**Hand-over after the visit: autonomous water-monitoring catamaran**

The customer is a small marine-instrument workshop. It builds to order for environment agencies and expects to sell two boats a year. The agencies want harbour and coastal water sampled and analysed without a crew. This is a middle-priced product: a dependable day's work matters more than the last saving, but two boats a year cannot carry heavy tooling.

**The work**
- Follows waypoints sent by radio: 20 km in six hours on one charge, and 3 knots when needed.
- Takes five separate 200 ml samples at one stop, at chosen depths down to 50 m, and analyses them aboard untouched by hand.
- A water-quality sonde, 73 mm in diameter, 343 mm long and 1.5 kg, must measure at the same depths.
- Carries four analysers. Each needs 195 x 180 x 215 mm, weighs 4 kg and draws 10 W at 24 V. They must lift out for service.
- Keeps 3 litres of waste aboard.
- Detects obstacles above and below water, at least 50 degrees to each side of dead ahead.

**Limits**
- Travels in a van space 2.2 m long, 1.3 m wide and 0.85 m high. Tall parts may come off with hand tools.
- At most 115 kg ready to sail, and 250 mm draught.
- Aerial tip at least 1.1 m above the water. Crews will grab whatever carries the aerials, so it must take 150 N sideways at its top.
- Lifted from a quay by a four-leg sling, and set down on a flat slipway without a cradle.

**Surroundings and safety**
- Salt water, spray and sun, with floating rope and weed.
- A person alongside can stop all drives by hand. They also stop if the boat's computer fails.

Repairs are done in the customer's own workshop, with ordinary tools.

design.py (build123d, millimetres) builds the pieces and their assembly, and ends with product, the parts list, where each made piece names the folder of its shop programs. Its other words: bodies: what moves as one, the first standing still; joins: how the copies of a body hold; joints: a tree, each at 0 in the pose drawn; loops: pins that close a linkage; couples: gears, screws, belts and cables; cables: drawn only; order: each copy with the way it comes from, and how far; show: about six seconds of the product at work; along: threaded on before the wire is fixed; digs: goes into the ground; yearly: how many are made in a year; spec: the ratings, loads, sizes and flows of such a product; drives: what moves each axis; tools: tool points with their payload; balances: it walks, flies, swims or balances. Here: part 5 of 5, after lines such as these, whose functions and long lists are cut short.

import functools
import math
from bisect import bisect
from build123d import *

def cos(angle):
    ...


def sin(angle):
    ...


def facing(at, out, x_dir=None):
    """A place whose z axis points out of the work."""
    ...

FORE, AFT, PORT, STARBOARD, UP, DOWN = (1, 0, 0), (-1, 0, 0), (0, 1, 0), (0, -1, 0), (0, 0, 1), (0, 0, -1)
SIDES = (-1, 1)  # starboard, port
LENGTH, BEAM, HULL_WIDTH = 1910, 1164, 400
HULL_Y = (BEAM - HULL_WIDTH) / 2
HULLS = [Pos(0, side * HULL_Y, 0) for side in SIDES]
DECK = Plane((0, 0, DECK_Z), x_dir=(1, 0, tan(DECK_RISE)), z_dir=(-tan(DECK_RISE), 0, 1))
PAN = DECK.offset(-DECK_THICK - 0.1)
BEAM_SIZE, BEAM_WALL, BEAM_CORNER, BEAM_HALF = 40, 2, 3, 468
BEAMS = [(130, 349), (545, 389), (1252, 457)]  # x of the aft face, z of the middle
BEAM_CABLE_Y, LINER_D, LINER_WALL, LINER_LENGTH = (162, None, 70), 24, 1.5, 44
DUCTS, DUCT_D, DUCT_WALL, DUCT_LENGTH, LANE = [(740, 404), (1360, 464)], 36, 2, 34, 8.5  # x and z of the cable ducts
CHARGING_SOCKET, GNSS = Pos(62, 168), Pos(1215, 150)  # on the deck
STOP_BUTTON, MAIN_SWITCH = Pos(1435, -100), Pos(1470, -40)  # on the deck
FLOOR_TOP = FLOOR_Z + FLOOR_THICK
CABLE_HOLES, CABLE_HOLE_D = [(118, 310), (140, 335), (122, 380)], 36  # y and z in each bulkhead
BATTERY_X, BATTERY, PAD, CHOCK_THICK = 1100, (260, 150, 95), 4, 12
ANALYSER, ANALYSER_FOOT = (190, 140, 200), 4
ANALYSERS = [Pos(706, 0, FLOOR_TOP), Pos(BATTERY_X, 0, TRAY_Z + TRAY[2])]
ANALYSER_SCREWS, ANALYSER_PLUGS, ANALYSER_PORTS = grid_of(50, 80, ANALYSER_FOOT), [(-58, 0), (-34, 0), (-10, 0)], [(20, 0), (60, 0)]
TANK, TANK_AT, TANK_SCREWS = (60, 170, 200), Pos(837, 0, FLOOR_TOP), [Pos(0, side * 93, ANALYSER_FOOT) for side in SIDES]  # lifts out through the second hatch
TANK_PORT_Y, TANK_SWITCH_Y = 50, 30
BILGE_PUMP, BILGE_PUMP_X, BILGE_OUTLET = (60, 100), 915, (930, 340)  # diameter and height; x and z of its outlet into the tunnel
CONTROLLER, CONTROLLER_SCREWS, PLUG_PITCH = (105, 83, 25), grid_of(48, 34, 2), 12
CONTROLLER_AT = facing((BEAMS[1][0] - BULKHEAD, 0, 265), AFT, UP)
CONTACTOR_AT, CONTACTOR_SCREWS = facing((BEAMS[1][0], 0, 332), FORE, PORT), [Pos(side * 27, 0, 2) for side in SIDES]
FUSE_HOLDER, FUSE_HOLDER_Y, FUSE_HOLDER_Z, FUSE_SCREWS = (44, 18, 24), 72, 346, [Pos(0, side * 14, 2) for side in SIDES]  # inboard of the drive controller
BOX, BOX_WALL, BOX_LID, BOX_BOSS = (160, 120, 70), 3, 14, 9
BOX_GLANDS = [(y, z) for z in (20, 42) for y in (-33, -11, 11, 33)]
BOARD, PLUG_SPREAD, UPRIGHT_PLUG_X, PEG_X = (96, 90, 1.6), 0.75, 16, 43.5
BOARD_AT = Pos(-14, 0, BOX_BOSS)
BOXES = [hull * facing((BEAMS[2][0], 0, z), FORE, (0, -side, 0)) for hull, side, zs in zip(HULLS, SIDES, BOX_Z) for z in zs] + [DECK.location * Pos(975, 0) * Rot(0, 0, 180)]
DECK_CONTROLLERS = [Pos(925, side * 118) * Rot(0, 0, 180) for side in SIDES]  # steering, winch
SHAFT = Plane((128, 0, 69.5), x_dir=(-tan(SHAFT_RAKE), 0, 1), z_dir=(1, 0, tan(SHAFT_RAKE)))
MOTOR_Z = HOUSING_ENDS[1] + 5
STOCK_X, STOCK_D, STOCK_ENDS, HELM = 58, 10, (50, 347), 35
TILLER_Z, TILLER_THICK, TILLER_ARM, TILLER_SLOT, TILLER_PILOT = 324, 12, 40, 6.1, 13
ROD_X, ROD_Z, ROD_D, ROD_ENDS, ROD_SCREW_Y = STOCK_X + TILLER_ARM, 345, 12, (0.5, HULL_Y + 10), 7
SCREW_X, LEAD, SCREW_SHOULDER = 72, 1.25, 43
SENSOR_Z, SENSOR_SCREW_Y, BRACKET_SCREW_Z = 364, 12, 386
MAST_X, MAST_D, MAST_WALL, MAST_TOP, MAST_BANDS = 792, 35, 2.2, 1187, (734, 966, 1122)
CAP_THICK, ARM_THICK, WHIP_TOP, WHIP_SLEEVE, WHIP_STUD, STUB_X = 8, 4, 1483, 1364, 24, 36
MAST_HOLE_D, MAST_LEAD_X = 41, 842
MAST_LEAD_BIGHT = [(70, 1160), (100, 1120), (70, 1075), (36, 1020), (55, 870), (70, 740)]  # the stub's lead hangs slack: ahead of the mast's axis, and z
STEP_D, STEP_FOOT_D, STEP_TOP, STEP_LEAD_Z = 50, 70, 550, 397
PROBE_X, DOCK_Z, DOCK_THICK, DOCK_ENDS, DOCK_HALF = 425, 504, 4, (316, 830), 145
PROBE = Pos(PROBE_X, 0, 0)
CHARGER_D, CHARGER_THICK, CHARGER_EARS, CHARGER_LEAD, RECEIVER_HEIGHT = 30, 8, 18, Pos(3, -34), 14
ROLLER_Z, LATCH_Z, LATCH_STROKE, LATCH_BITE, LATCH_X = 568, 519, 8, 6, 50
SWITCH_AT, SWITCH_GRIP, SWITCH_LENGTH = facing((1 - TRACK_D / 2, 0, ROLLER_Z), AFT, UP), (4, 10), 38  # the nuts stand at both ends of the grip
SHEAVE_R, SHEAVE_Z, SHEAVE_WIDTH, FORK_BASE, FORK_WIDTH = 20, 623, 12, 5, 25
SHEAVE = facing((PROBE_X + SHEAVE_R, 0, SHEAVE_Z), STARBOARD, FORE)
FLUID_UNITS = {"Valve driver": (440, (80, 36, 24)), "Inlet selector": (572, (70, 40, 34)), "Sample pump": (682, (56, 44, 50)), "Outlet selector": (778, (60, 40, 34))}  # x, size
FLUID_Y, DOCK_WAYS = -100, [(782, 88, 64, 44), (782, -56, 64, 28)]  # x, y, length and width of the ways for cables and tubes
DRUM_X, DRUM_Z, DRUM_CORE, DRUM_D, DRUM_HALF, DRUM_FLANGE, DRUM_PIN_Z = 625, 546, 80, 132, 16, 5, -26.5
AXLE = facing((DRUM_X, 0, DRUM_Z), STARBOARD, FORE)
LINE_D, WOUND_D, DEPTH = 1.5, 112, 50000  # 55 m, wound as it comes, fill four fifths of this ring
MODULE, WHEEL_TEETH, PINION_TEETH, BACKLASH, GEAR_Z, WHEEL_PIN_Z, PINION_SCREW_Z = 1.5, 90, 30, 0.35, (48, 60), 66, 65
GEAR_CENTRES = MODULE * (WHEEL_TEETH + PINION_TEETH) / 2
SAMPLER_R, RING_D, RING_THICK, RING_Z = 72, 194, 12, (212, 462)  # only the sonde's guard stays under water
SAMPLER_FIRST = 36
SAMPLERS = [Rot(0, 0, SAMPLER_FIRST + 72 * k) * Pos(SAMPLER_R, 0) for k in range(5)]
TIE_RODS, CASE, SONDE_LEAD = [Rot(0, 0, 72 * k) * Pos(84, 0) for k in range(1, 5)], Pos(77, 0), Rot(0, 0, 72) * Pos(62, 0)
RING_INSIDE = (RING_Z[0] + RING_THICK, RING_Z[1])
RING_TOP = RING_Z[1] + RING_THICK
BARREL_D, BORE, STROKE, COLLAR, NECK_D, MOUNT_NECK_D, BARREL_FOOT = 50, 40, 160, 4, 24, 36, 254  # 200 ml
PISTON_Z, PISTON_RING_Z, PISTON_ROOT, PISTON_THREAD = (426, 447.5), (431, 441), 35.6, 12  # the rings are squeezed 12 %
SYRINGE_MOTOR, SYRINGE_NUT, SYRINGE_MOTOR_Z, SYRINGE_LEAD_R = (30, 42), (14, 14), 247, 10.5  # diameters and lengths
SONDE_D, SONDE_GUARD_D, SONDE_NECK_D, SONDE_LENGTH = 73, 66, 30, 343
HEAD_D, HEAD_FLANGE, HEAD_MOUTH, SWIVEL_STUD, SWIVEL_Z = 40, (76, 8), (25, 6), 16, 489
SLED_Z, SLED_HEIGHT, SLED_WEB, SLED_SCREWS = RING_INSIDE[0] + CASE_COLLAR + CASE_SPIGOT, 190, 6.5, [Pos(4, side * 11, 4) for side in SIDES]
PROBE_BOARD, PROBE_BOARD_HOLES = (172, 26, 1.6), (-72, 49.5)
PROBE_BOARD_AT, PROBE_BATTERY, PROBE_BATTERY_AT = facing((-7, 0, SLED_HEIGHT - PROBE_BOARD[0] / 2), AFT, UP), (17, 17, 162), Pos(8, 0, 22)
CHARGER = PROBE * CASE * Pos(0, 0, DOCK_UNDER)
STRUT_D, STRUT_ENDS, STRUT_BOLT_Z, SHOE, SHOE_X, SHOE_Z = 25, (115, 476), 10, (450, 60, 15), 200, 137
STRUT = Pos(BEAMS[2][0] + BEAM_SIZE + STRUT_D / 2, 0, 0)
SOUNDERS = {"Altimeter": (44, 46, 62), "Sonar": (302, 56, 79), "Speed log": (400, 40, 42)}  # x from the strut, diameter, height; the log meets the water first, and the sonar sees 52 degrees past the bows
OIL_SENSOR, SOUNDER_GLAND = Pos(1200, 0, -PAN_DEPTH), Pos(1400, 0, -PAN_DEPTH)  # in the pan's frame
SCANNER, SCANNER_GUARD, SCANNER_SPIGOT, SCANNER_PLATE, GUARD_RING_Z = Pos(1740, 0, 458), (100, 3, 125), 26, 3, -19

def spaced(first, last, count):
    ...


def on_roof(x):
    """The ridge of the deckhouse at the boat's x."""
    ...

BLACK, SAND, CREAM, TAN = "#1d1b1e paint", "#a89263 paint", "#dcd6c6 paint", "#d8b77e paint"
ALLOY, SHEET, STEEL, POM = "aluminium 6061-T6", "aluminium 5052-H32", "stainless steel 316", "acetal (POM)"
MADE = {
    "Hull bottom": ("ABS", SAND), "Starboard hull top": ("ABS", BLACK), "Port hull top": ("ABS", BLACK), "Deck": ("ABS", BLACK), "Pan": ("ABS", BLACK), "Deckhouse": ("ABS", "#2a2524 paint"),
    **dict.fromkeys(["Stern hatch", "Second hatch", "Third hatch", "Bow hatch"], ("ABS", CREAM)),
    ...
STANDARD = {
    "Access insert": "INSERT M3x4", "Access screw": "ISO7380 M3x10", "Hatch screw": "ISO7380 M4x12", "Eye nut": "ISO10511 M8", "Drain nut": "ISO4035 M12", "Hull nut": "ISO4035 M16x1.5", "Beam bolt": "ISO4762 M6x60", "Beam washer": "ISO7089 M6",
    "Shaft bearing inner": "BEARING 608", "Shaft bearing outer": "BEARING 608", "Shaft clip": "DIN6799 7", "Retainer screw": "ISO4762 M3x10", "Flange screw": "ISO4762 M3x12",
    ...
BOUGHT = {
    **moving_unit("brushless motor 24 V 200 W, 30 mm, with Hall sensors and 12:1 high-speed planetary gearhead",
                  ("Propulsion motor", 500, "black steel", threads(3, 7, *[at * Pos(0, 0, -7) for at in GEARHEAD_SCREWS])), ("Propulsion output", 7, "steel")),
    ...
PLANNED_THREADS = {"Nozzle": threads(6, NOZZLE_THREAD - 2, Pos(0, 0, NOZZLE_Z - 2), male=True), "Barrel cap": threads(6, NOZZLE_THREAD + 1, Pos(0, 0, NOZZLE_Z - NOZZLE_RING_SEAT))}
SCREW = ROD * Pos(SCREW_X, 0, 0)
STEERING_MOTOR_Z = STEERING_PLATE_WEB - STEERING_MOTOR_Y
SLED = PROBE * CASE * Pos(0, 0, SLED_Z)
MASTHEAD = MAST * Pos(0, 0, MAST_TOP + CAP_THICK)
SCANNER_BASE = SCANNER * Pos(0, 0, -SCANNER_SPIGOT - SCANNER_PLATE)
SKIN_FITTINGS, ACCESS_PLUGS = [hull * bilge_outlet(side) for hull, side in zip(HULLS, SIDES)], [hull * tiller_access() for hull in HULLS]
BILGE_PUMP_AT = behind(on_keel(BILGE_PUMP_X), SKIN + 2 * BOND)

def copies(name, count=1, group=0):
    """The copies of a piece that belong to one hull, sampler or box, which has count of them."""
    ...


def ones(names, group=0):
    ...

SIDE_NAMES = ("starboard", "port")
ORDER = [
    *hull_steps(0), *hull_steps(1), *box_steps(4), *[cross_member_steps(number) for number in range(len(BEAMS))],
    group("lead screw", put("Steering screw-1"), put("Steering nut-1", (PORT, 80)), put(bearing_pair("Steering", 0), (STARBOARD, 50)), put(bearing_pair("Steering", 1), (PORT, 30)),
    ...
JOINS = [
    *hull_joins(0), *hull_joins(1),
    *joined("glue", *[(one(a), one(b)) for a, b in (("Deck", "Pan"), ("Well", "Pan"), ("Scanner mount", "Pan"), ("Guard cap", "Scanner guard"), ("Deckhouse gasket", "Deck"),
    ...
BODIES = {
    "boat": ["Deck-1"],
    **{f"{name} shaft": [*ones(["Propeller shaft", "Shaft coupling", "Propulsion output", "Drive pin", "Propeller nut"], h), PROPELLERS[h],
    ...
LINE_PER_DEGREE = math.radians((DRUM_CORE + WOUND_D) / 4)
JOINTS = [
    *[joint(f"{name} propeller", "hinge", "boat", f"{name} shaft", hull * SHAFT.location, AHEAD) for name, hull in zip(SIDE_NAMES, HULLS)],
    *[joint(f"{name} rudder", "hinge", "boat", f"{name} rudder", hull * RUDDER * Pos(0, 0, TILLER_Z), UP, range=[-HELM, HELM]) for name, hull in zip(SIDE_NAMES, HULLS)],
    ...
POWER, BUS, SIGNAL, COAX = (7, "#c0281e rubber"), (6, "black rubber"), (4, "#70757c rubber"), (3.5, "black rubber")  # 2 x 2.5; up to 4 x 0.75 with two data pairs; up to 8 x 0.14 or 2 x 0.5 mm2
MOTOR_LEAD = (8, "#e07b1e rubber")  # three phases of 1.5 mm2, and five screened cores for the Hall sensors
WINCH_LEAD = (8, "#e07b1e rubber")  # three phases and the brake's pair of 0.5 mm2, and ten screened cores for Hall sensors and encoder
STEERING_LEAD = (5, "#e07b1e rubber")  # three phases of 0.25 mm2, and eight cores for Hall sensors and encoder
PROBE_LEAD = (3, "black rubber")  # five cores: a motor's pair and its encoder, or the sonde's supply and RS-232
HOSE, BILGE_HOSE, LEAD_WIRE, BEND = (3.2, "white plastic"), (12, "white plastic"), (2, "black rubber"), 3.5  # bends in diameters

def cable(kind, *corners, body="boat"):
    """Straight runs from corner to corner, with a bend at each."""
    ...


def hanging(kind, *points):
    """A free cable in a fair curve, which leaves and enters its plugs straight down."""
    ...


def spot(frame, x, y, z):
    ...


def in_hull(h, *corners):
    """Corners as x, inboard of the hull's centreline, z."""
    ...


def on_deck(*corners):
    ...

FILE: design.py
def from_gland(box, k, reach):
    """From a board's plug out through one of its box's glands."""
    y, z = BOX_GLANDS[k]
    edge, wall, plug = BOARD_AT.position.X + BOARD[0] / 2, BOX[0] / 2, (PLUG_SPREAD * y, z - 4 - 4 * (k > 3))
    inside = [(edge, *plug), (edge + 9, *plug)]
    if box == 0 and k > 3:  # the power board's second row of plugs stands upright
        inside = [(BOARD_AT.position.X + UPRIGHT_PLUG_X, plug[0], height) for height in (BOX_BOSS + BOARD[2] + 8, z)]
    return [spot(BOXES[box], *corner) for corner in (*inside, (wall - 10, y, z), (wall + 14 + reach, y, z))]


def from_axis_controller(h, k, x):
    """Aft from a plug, counted from outboard, to x along the deck."""
    y = SIDES[h] * (abs(DECK_CONTROLLERS[h].position.Y) - (k - 2) * PLUG_PITCH)
    return on_deck((DECK_CONTROLLERS[h].position.X - CONTROLLER[0] / 2 - 4, y, 13), (x, y, 13))


def from_drive_controller(h, k, z):
    """Up from a plug, counted from outboard."""
    x, inboard = CONTROLLER_AT.position.X - 13, (k - 1.5) * PLUG_PITCH
    return in_hull(h, (x, inboard, CONTROLLER_AT.position.Z + CONTROLLER[0] / 2 + 4), (x, inboard, z))


def from_analyser(h, k, port, z):
    at = spot(ANALYSERS[k], *port, ANALYSER[2] + 14)
    return in_hull(h, tuple(at), (at.X, 0, z))


def duct(k, y, across, up):
    """A corner in line with a cable duct, in one of its nine lanes."""
    return DUCTS[k][0] + LANE * across, y, DUCTS[k][1] + LANE * up


def from_bow_box(box, k, across, up):
    """From a box on the fore bulkhead, forward and up to a lane of the fore duct."""
    start = from_gland(box, k, 23 if k > 3 else 31)
    x, y, z = duct(1, SIDES[box // 2] * (HULL_Y - 111 + LANE * up), across, up)
    return [*start, (x, y, start[-1].Z), (x, y, z)]


def hull_cables(h):
    side, (aft, middle, fore) = SIDES[h], [x for x, _ in BEAMS]
    (y0, z0), (y1, z1), (y2, z2) = CABLE_HOLES
    plugs, relay, cell_z = CONTROLLER_AT.position.X - 13, CONTACTOR_AT.position, FLOOR_TOP + PAD + 60
    studs, motor = relay.X + 60, HULLS[h] * SHAFT.location * Pos(26, 0, MOTOR_Z + 104)
    outlet_x = [FLUID_UNITS["Outlet selector"][0] + x for x in spaced(-23, 23, 3)][2 * h:]
    hoses = [[(x, FLUID_Y + 8, DOCK_Z + 34), (x, FLUID_Y + 8, DOCK_Z + 50), (x, DOCK_WAYS[1][1], DOCK_Z + 50), (x, DOCK_WAYS[1][1], duct(0, 0, 1, k - 1)[2]),
              *[duct(0, -50, 1, k - 1)] * h, duct(0, side * 130, 1, k - 1)] for k, x in enumerate(outlet_x[:2])]
    coil = in_hull(h, (studs, 0, relay.Z + 12), (studs + 16, 0, relay.Z + 12), (studs + 16, y2 - 8, 356), (fore - 150, y2 - 8, z2 + 6))
    logic = in_hull(h, (BATTERY_X + 20, 87, cell_z), (BATTERY_X + 20, y2, cell_z), (BATTERY_X + 20, y2 + 8, z2 - 6))
    key = [spot(DECK.location * MAIN_SWITCH, 0, 4 * side, z) for z in (-16, -32)]
    remote = in_hull(h, (duct(1, 0, 1, -1)[0], y2 + 12, 366), (fore + 55, y2 + 12, 366), (fore + 28, y2 - 7, 367), (fore - 30, y2 - 7, z2 - 7), (BATTERY_X, y2 - 7, z2 - 7), (BATTERY_X, y2 - 12, cell_z), (BATTERY_X, 87, cell_z))
    pump, tank, tank_top = HULLS[h] * BILGE_PUMP_AT * Pos(0, 0, BILGE_PUMP[1]), TANK_AT.position.X, FLOOR_TOP + TANK[2] + 10
    outlet = spot(SKIN_FITTINGS[h], 0, 0, -30)
    fuse_in, fuse_out, past_fuse = in_hull(h, *[(plugs, FUSE_HOLDER_Y + reach, FUSE_HOLDER_Z) for reach in (-FUSE_HOLDER[0] / 2, FUSE_HOLDER[0] / 2, FUSE_HOLDER[0] / 2 + 10)])
    if h == 0:
        coil += [*in_hull(0, (fore + 10, y2 - 2, z2 + 7)), *from_gland(0, 6, 26)[::-1]]
        logic += from_gland(0, 2, 36)[::-1]
    else:
        coil += [*in_hull(1, (fore + 50, y2 - 8, z2 + 6), (fore + 70, 102, 410)), duct(1, HULL_Y - 102, -1, 1), *from_bow_box(0, 7, -1, 1)[::-1]]
        logic += [*in_hull(1, (duct(1, 0, -1, -1)[0], y2 + 3, z2 - 6)), duct(1, HULL_Y - 120, -1, -1), *from_bow_box(0, 3, -1, -1)[::-1]]
    return [
        cable(POWER, *in_hull(h, (BATTERY_X - 20, 87, cell_z), (BATTERY_X - 20, 114, cell_z), (studs + 28, 114, cell_z), (studs + 28, 114, relay.Z), (studs + 28, 10, relay.Z), (studs, 10, relay.Z))),
        cable(POWER, *from_drive_controller(h, 1, 372), *in_hull(h, (plugs, -y1 - 6, z1 + 5), (studs + 28, -y1 - 6, z1 + 5), (studs + 28, -10, relay.Z), (studs, -10, relay.Z))),
        cable(MOTOR_LEAD, *from_drive_controller(h, 0, 360), *in_hull(h, (plugs - 8, 8 - y1, z1 - 6), (middle + 44, 2 - y1, z1 - 6), (middle + 44, 2 - y1, 222)), spot(motor, 34, 0, 0), motor.position),
        cable(SIGNAL, *from_drive_controller(h, 2, 345), *in_hull(h, (300, -y0, z0), (STOCK_X, -y0, z0), (STOCK_X, -y0 + 20, SENSOR_Z - 6), (STOCK_X, -23, SENSOR_Z - 6))),
        cable(BUS, *from_drive_controller(h, 3, FUSE_HOLDER_Z), fuse_in),
        cable(BUS, fuse_out, past_fuse, *in_hull(h, (plugs, y1, z1), (680, y1, z1)), duct(0, side * (HULL_Y - y1), -1, 1), duct(0, side * 142, -1, 1), *from_axis_controller(h, 0, 820)[::-1]),
        cable(SIGNAL, *coil), cable(BUS, *logic), cable(SIGNAL, *key, *on_deck((1450, side * 70 - 20, -36)), *[duct(1, side * y, 1, -1) for y in (180, HULL_Y - y2 - 12)], *remote),
        cable(BUS, *from_analyser(h, 0, ANALYSER_PLUGS[0], DUCTS[0][1]), duct(0, side * (HULL_Y - 110), 0, 0), duct(0, side * 74, 0, 0), *on_deck((800, side * 74, -20), (806, side * 66, 30)), *from_gland(4, 7 - 3 * h, 48)[::-1]),
        cable(BUS, *from_analyser(h, 0, ANALYSER_PLUGS[1], 350), *in_hull(h, (720, -28, 360), (880, -28, 372), (960, -28, 455)), *from_analyser(h, 1, ANALYSER_PLUGS[0], 455)[::-1]),
        cable(HOSE, *hoses[0], duct(0, side * (HULL_Y - 60), 1, -1), *from_analyser(h, 0, ANALYSER_PORTS[0], 365)[::-1]),
        cable(HOSE, *hoses[1], duct(0, side * (HULL_Y - 90), 1, 0), *in_hull(h, (960, 40, 445)), *from_analyser(h, 1, ANALYSER_PORTS[0], 445)[::-1]),
        cable(HOSE, *from_analyser(h, 0, ANALYSER_PORTS[1], 350), *in_hull(h, (tank, TANK_PORT_Y, 350), (tank, TANK_PORT_Y, tank_top))),
        cable(HOSE, *from_analyser(h, 1, ANALYSER_PORTS[1], 445), *in_hull(h, (1100, -84, 445), (tank + 40, -84, 380), (tank, -TANK_PORT_Y, 340), (tank, -TANK_PORT_Y, tank_top))),
        cable(SIGNAL, *[spot(HULLS[h], x, TANK_SWITCH_Y, z) for x, z in ((tank - 14, tank_top), (tank - 14, 337), (730, 337))], *from_analyser(h, 0, ANALYSER_PLUGS[2], 337)[::-1]),
        cable(BILGE_HOSE, spot(pump, 12, 0, 16), spot(pump, 12, 0, 80), (outlet.X, side * HULL_Y, outlet.Z), outlet),
        cable(SIGNAL, *[spot(pump, -12, -2 * side, z) for z in (6, 22)], *in_hull(h, (940, 104, 155), (BATTERY_X, 104, cell_z - 30), (BATTERY_X, 87, cell_z - 30))),
        cable(SIGNAL, *[spot(pump, -12, 2 * side, z) for z in (6, 60)], *in_hull(h, (BILGE_PUMP_X - 12, -12, 468)), *from_analyser(h, 1, ANALYSER_PLUGS[2], 468)[::-1]),
        cable(SIGNAL, *from_axis_controller(h, 4, 846), *from_gland(4, 3 - 3 * h, 35)[::-1]),
    ]


def through_fore_beam(side, across, up):
    x, z = BEAMS[2]
    return [(at, side * BEAM_CABLE_Y[2] + 5 * across, z + 5 * up) for at in (x - 25, x + BEAM_SIZE + 10)]


def over_middle_beam(side):
    """From the aft cross member, outboard of the winch frame."""
    (aft, low), (middle, z) = BEAMS[:2]
    return [(aft + 80, side * BEAM_CABLE_Y[0], low), (380, side * 158, 372), (middle - 40, side * 130, z + 28), (middle + 70, side * 130, z + 28)]


def sounder_cable(k, box, gland, across, up):
    """Up the strut and through the pan."""
    top = spot(STRUT, list(SOUNDERS.values())[k][0], 0, SHOE_Z + 22)
    way = PAN.location * SOUNDER_GLAND * Rot(0, 0, 120 * k + 180) * Pos(3, 0)
    riser = STRUT.position.X + STRUT_D / 2 + 3 + 4.2 * k
    lane = duct(1, 110 + 20 * k, across, up)
    return cable(SIGNAL, top, top + (0, 0, 30 + 10 * k), (riser, 0, top.Z + 50 + 10 * k), (riser, 0, 380 - 9 * k), spot(way, 0, 0, -40), spot(way, 0, 0, 40 - 6 * k), lane, *from_bow_box(box, gland, across, up)[::-1])


def inlet_hose(k):
    valve, x = spot(PROBE * SAMPLERS[k], 0, 0, DOCK_Z + 28), FLUID_UNITS["Inlet selector"][0] + 14 * (2 - k)
    z = DOCK_Z + 62 - 4 * k
    round_column = [spot(PROBE * Rot(0, 0, angle), 80, 0, z) for angle in {1: (36,), 2: (230, 280), 3: (290,)}.get(k, ())]
    round_column += [(PROBE_X + 105, -60, z)] * (k < 2)
    return cable(HOSE, valve, (valve.X, valve.Y, z), *round_column, (x, FLUID_Y + 8, z), (x, FLUID_Y + 8, DOCK_Z + 34))


def probe_lead(start, first, k):
    """Down from its start, round the sonde's guard and up into the penetrator."""
    angles = range(first - 30, 10, -30) if first < 180 else range(first + 30, 350, 30)
    end = spot(PROBE * CASE * Rot(0, 0, 100 + 32 * k if k < 3 else 260 - 32 * (k - 3)), 6, 0, RING_Z[0] - 10)
    z = RING_Z[0] - 21 - 3.2 * (k % 3)
    return cable(PROBE_LEAD, *start, (start[-1].X, start[-1].Y, z), *[spot(PROBE * Rot(0, 0, angle), 42, 0, z) for angle in angles], (end.X, end.Y, z), end, body="probe")


def winch_line():
    drum, sheave, wound = AXLE.position, SHEAVE.position, (WOUND_D + LINE_D) / 2
    span = sheave - drum
    rise = math.degrees(math.atan2(span.Z, -span.X) - math.asin((wound - SHEAVE_R) / span.length))
    on = lambda centre, r, angle: ["boat", list(centre + Vector(sin(angle), 0, cos(angle)) * r), [-cos(angle), 0, sin(angle)]]
    runs = [on(drum, wound, rise), *[on(sheave, SHEAVE_R, angle) for angle in spaced(rise, -90, 3)]], [on(sheave, SHEAVE_R, -90), ["line end", [PROBE_X, 0, SWIVEL_Z + 20], list(DOWN)]]
    return [{"d": LINE_D, "finish": "#e8d24a plastic", "through": run} for run in runs]


def deck_cables():
    (driver, _), (inlet, _), (pump, _), (outlet, _) = FLUID_UNITS.values()
    way, lead = DOCK_WAYS[0], on_roof(MAST_LEAD_X).position
    steering = SCREW * Pos(0, 0, STEERING_MOTOR_Z + 62) * facing((0, 0, 0), (1, 0.8, 0))
    socket, stop, antenna = [DECK.location * at for at in (CHARGING_SOCKET, STOP_BUTTON, GNSS)]
    oil, scanner, top = PAN.location * OIL_SENSOR, SCANNER.position, MASTHEAD.position
    charger = spot(CHARGER * CHARGER_LEAD, 0, 0, 8)
    return [
        cable(BUS, *from_gland(4, 2, 23), *on_deck((858, -11, -40), (920, -75, -42)), *through_fore_beam(-1, -1, -1), (BEAMS[2][0] + 70, -100, 447), (DUCTS[1][0], -130, 446), duct(1, -170, 0, -1), *from_bow_box(0, 1, 0, -1)[::-1]),
        cable(BUS, spot(socket, 0, 0, -16), spot(socket, 0, 0, -40), (ROD_X + 4, BEAM_CABLE_Y[0], 333), (BEAMS[0][0] - 6, BEAM_CABLE_Y[0], 342), *over_middle_beam(1), *on_deck((700, 110, -14), (900, 110, -14), (1150, -65, -14)),
              *through_fore_beam(-1, 1, 1), (BEAMS[2][0] + 72, -90, 463), duct(1, -150, 1, 1), *from_bow_box(0, 4, 1, 1)[::-1]),
        cable(SIGNAL, spot(stop, 0, 0, -16), spot(stop, 0, 0, -34), duct(1, -150, 1, 0), *from_bow_box(0, 5, 1, 0)[::-1]),
        cable(BUS, *from_gland(0, 0, 28), *from_gland(1, 3, 28)[::-1]),
        cable(BUS, *from_bow_box(1, 6, -1, 0), *from_bow_box(2, 4, -1, 0)[::-1]),
        cable(BUS, *from_gland(2, 0, 40), *from_gland(3, 3, 40)[::-1]),
        cable(COAX, top - (0, 0, WHIP_STUD - ARM_THICK), top - (0, 0, 40), top + (7, 0, -100), (MAST_X + 7, 0, STEP_LEAD_Z), (MAST_X + 42, 0, STEP_LEAD_Z), *on_deck((860, -40, -48), (1150, -65, -48)), *through_fore_beam(-1, 1, -1), (BEAMS[2][0] + 70, -100, 458), duct(1, -185, 0, 1), *from_bow_box(1, 7, 0, 1)[::-1]),
        hanging(COAX, top + (STUB_X, 0, ARM_THICK - 10), *[(MAST_X + ahead, 0, z) for ahead, z in MAST_LEAD_BIGHT], lead + (0, 0, 13.2)),
        cable(COAX, lead - (0, 0, 14.8), (lead.X, 0, 540), *from_gland(4, 5, 30)[::-1]),
        cable(SIGNAL, spot(oil, 0, 0, 8), spot(oil, 0, 0, 26), *on_deck((858, 11, -32)), *from_gland(4, 1, 23)[::-1]),
        cable(SIGNAL, spot(antenna, 0, 0, -16), spot(antenna, 0, 0, -32), *on_deck((1190, 100, -32)), *through_fore_beam(1, 0, 0), duct(1, BEAM_CABLE_Y[2], 0, 1), *from_bow_box(3, 4, 0, 1)[::-1]),
        cable(BUS, spot(SCANNER_BASE, 0, 0, 8), (scanner.X, 0, 506), *on_deck((1480, 180, -22)), duct(1, 180, 1, 1), *from_bow_box(2, 7, 1, 1)[::-1]),
        sounder_cable(0, 2, 5, 0, 0), sounder_cable(1, 2, 6, 1, 0), sounder_cable(2, 3, 6, 0, -1),
        cable(STEERING_LEAD, spot(steering, 0, 0, 12), spot(steering, 0, 0, 22), (ROD_X + 10, -BEAM_CABLE_Y[0], 358), (BEAMS[0][0], -BEAM_CABLE_Y[0], 352), *over_middle_beam(-1), *from_axis_controller(0, 1, 780)[::-1]),
        cable(WINCH_LEAD, (DRUM_X + GEAR_CENTRES + 29, 92, DRUM_Z), (way[0] - 8, 92, DRUM_Z), (way[0] - 8, 92, 455), *from_axis_controller(1, 3, 825)[::-1]),
        cable(SIGNAL, (PROBE_X + LATCH_X + 36, 19, LATCH_Z), (PROBE_X + LATCH_X + 36, 60, LATCH_Z), (570, 60, DOCK_Z + 3), (700, 76, DOCK_Z + 3), (way[0] + 8, 76, DOCK_Z + 16), (way[0] + 8, 76, 470), (way[0] + 8, 118, 452), *from_axis_controller(1, 2, 840)[::-1]),
        cable(SIGNAL, spot(PROBE * SWITCH_AT, 0, 0, SWITCH_LENGTH - 0.5), (PROBE_X - 84, 0, ROLLER_Z), (PROBE_X - 84, 100, DOCK_Z + 8), (680, 120, DOCK_Z + 8), (way[0] + 18, 104, DOCK_Z + 16), (way[0] + 18, 104, 462), (way[0] + 18, 130, 452), *from_axis_controller(1, 1, 845)[::-1]),
        cable(BUS, (driver - 10, FLUID_Y - 18, DOCK_Z + 18), (driver - 10, FLUID_Y - 47, DOCK_Z + 18), (760, FLUID_Y - 46, DOCK_Z + 9), (DOCK_ENDS[1] + 10, FLUID_Y - 28, DOCK_Z + 9), *from_axis_controller(0, 2, 846)[::-1]),
        cable(SIGNAL, (driver + 40, FLUID_Y - 8, DOCK_Z + 14), (inlet - 35, FLUID_Y - 8, DOCK_Z + 14)),
        cable(SIGNAL, (driver + 40, FLUID_Y + 8, DOCK_Z + 16), (charger.X, FLUID_Y + 8, DOCK_Z + 16), charger + (0, 0, 15), charger),
        cable(SIGNAL, (driver + 28, FLUID_Y - 18, DOCK_Z + 18), (driver + 28, FLUID_Y - 37, DOCK_Z + 18), (pump, FLUID_Y - 37, DOCK_Z + 18), (pump, FLUID_Y - 22, DOCK_Z + 18)),
        cable(SIGNAL, (driver + 14, FLUID_Y - 18, DOCK_Z + 10), (driver + 14, FLUID_Y - 37, DOCK_Z + 10), (outlet - 16, FLUID_Y - 37, DOCK_Z + 10), (outlet - 16, FLUID_Y - 20, DOCK_Z + 10)),
        *[inlet_hose(k) for k in range(5)],
        cable(HOSE, (inlet + 35, FLUID_Y, DOCK_Z + 15), (inlet + 55, FLUID_Y, DOCK_Z + 15), (pump - 38, FLUID_Y, DOCK_Z + 40), (pump - 20, FLUID_Y, DOCK_Z + 40)),
        cable(HOSE, (pump + 20, FLUID_Y, DOCK_Z + 40), (pump + 36, FLUID_Y, DOCK_Z + 40), (outlet - 44, FLUID_Y, DOCK_Z + 15), (outlet - 30, FLUID_Y, DOCK_Z + 15)),
    ]


def probe_cables():
    sonde, board = PROBE * Rot(0, 0, 72), PROBE_BOARD_AT.position.X - PROBE_BOARD[2] - 2.5
    x, high, cores = PROBE_BATTERY_AT.position.X, PROBE_BATTERY_AT.position.Z + PROBE_BATTERY[2], list(zip(SIDES, (LEAD_WIRE, (LEAD_WIRE[0], POWER[1]))))
    stud, over, motor = RING_TOP - 16 - SLED_Z, SLED_HEIGHT + 7, SYRINGE_MOTOR_Z - SYRINGE_MOTOR[1] - 3
    return [
        *[probe_lead([spot(PROBE * SAMPLERS[k], -SYRINGE_LEAD_R, 0, motor)], SAMPLER_FIRST + 72 * k, lane) for k, lane in enumerate((0, 2, 5, 4, 3))],
        probe_lead([spot(sonde, r, 0, RING_INSIDE[0] + 36) for r in (SONDE_D / 2 + 7, SONDE_LEAD.position.length)], 72, 1),
        cable(PROBE_LEAD, *[spot(SLED, x, -1.6, z) for x, z in ((0, -14), (0, 3), (board, 11), (board, 18))], body="probe"),
        cable(PROBE_LEAD, *[spot(SLED, x, 1.6, z) for x, z in ((0, -14), (0, 2), (board - 3.9, 12), (board - 3.9, 68), (board, 78), (board, 86))], body="probe"),  # over the motors' plug to the sensors'
        *[cable(core, *[spot(SLED, at, side * y, z) for at, z in run], body="probe") for side, core in cores
          for y, run in ((1.2, ((x, high), (x, over), (board, over), (board, SLED_HEIGHT))), (3.4, ((x, high), (x, high + 5), (0, high + 14), (0, stud))))],
    ]


# Rails. The main switch (SIGNAL) turns on each hull's battery (25.9 V, 35 Ah), which gives:
#   drive rail, 14 A a side and 30 A for a second, fused at 30 A, through its contactor: drive controller (POWER) -> propulsion motor (MOTOR_LEAD) and rudder sensor (SIGNAL);
#     on by BUS, with CAN, through a 10 A fuse beside the drive controller to the axis controller of that side. Starboard: steering motor (STEERING_LEAD), and by BUS the valve driver, which works pump, both selectors and dock charger (SIGNAL).
#     Port: winch motor (WINCH_LEAD), latch solenoid and dock switch (SIGNAL). Both go on by CAN (SIGNAL) to the supervisor.
#   logic rail, 5 A, fused at 7.5 A, by BUS to the power board, which joins both batteries by diodes. Its three converters take 21 to 29.4 V and give:
#     24 V 2.5 A (1.8 used) through the supervisor's box to the four analysers (BUS, with CAN) and the oil sensor (SIGNAL);
#     12 V 3 A (1.5 used) to scanner (BUS), sonar and altimeter (SIGNAL) through the obstacle computer, and to the contactors' coils (SIGNAL);
#     5 V 12 A (3 used) by BUS, with CAN, to supervisor, radio modem, obstacle computer and positioning module (satellite antenna and log by SIGNAL).
#   an outlet that is always live, for the bilge pump (SIGNAL). Its alarm contact and the waste tank's float switch report through the analysers (SIGNAL).
#   The charging socket (BUS) reaches each battery's charge input by a fuse on the power board and a core of its own, and feeds nothing else.
#   The stop button (SIGNAL) lies in series with both coils, as does the supervisor's watchdog: either cuts all drives, except the syringes under water, and drops the winch's brake.
#   COAX runs from the modem to the whip, inside the mast with a plug at its foot, and from the supervisor through the roof socket to the stub antenna, outside it.
# The probe's battery (9 to 12.6 V, fused at 4 A) feeds its board, whose five bridges drive the syringe motors; it reads their encoders and the sonde through the penetrator.
#   The dock charger charges it through the receiver on the case, and so switches the board on; the board lets the syringes empty only while it senses the charger, and switches itself and the sonde off when it is told to, or hears nothing for ten minutes.
CABLES = [*winch_line(), *hull_cables(0), *hull_cables(1), *deck_cables(), *probe_cables()]


def paid_out(angle):
    """The drum at this angle, and the sheave that its line has turned."""
    return {"winch": angle, "sheave": round(math.degrees(angle * LINE_PER_DEGREE / SHEAVE_R))}


product = {
    "name": "Water-monitoring catamaran",
    "yearly": 2,
    "pieces": {
        **{name: {"folder": name.lower().replace(" ", "_"), "material": material, "finish": finish, **({"threads": PLANNED_THREADS[name]} if name in PLANNED_THREADS else {})} for name, (material, finish) in MADE.items()},
        "Tan hatch": {"folder": "bow_hatch", "material": "ABS", "finish": TAN},
        **{name: {"bought": designation, **({} if designation.startswith(("ORING", "MAGNET", "INSERT")) else {"finish": "stainless steel", "material": STEEL})} for name, designation in STANDARD.items()},
        **BOUGHT,
    },
    "bodies": BODIES,
    "joins": JOINS,
    "joints": JOINTS,
    "loops": [{"between": [f"{name} rudder", "cross rod"], "type": "slot", "at": [ROD_X, side * HULL_Y, TILLER_Z + TILLER_THICK / 2], "axis": list(UP), "along": list(FORE)} for name, side in zip(SIDE_NAMES, SIDES)],

    "couples": [
        {"follows": "steering screw", "drive": "cross rod", "ratio": -360 / LEAD, "between": ["Steering screw-1", "Steering nut-1"]},
        {"follows": "winch rotor", "drive": "winch", "ratio": -WHEEL_TEETH / PINION_TEETH, "between": ["Winch pinion-1", "Winch wheel-1"]},
        {"follows": "depth", "drive": "winch", "ratio": LINE_PER_DEGREE, "drum": "Drum-1"},
        *[{"follows": f"syringe screw {k + 1}", "drive": f"syringe {k + 1}", "ratio": 360 / LEAD, "between": ones(["Syringe nut", "Syringe screw"], k)} for k in range(5)],
    ],
    "drives": [
        # 200 W at 16,800 rpm through 12:1
        *[{"joint": f"{name} propeller", "by": ones(["Propulsion motor", "Propulsion output"], h), "rated": 1.1, "peak": 2.5, "speed": 8400} for h, name in enumerate(SIDE_NAMES)],
        {"joint": "starboard rudder", "by": ones(["Steering motor", "Steering output"]), "rated": 3, "peak": 4.4, "speed": 20},
        # 0.09 N m through 53:1 and 3:1
        {"joint": "winch", "by": ones(["Winch motor", "Winch output"]), "rated": 9, "peak": 18, "speed": 300, "brake": True},
        # 1 bar on the piston takes 126 N, and its rings 45 N
        *[{"joint": f"syringe {k + 1}", "by": ones(["Syringe motor", "Syringe nut"], k), "rated": 200, "peak": 300, "speed": 1.6} for k in range(5)],
        {"joint": "latch", "by": ones(["Latch solenoid", "Latch bolt"]), "rated": 8, "peak": 15, "speed": 50},
    ],
    "tools": [{"on": "Sonde-1", "at": [PROBE_X, 0, RING_Z[0]], "payload_kg": 1}],  # a litre of samples
    "balances": True,  # it swims; ashore it stands on its keels and on the heels of its skegs
    "digs": BODIES["probe"] + BODIES["line end"] + [copy for name in BODIES if name.startswith(("piston", "syringe")) for copy in BODIES[name]],
    "cables": CABLES,
    "order": ORDER,
    "show": [
        {"move": {"starboard propeller": 720, "port propeller": -720, "starboard rudder": 30}, "seconds": 1.2},
        {"move": {"starboard propeller": 1440, "port propeller": -1440, "starboard rudder": -30}, "seconds": 1.2},
        {"move": {"starboard rudder": 0, "latch": LATCH_STROKE}, "seconds": 0.5},
        {"move": paid_out(600), "seconds": 1.3},
        {"move": {"probe alignment": 60, **{f"syringe {k + 1}": STROKE for k in range(5)}}, "seconds": 1.2},
        {"move": {**paid_out(150), "probe alignment": 0}, "seconds": 1},
        {"move": paid_out(0), "seconds": 0.5},
        {"move": {"latch": 0}, "seconds": 0.3},
    ],
    "spec": {
        "size": [LENGTH, BEAM, None], "grams": 90000, "volts": 25.9, "watts": 230, "run_hours": 6,
        "loads": [{"on": "Mast-1", "newtons": 150, "way": list(PORT), "at": [MAST_X, 0, MAST_TOP]}, *[{"on": eye, "newtons": 250, "way": list(UP)} for eye in copies("Lifting eye", 2)]],
        # from a syringe into its valve; the tubes from there to the analysers are among the cables
        "flows": [{"of": "water", "bar": 1, "in": list(spot(PROBE * SAMPLERS[0], 0, 0, PISTON_Z[1] + 3)), "out": list(spot(PROBE * SAMPLERS[0], 0, 0, DOCK_Z + 26)), "bore": 1.5}],
    },
}
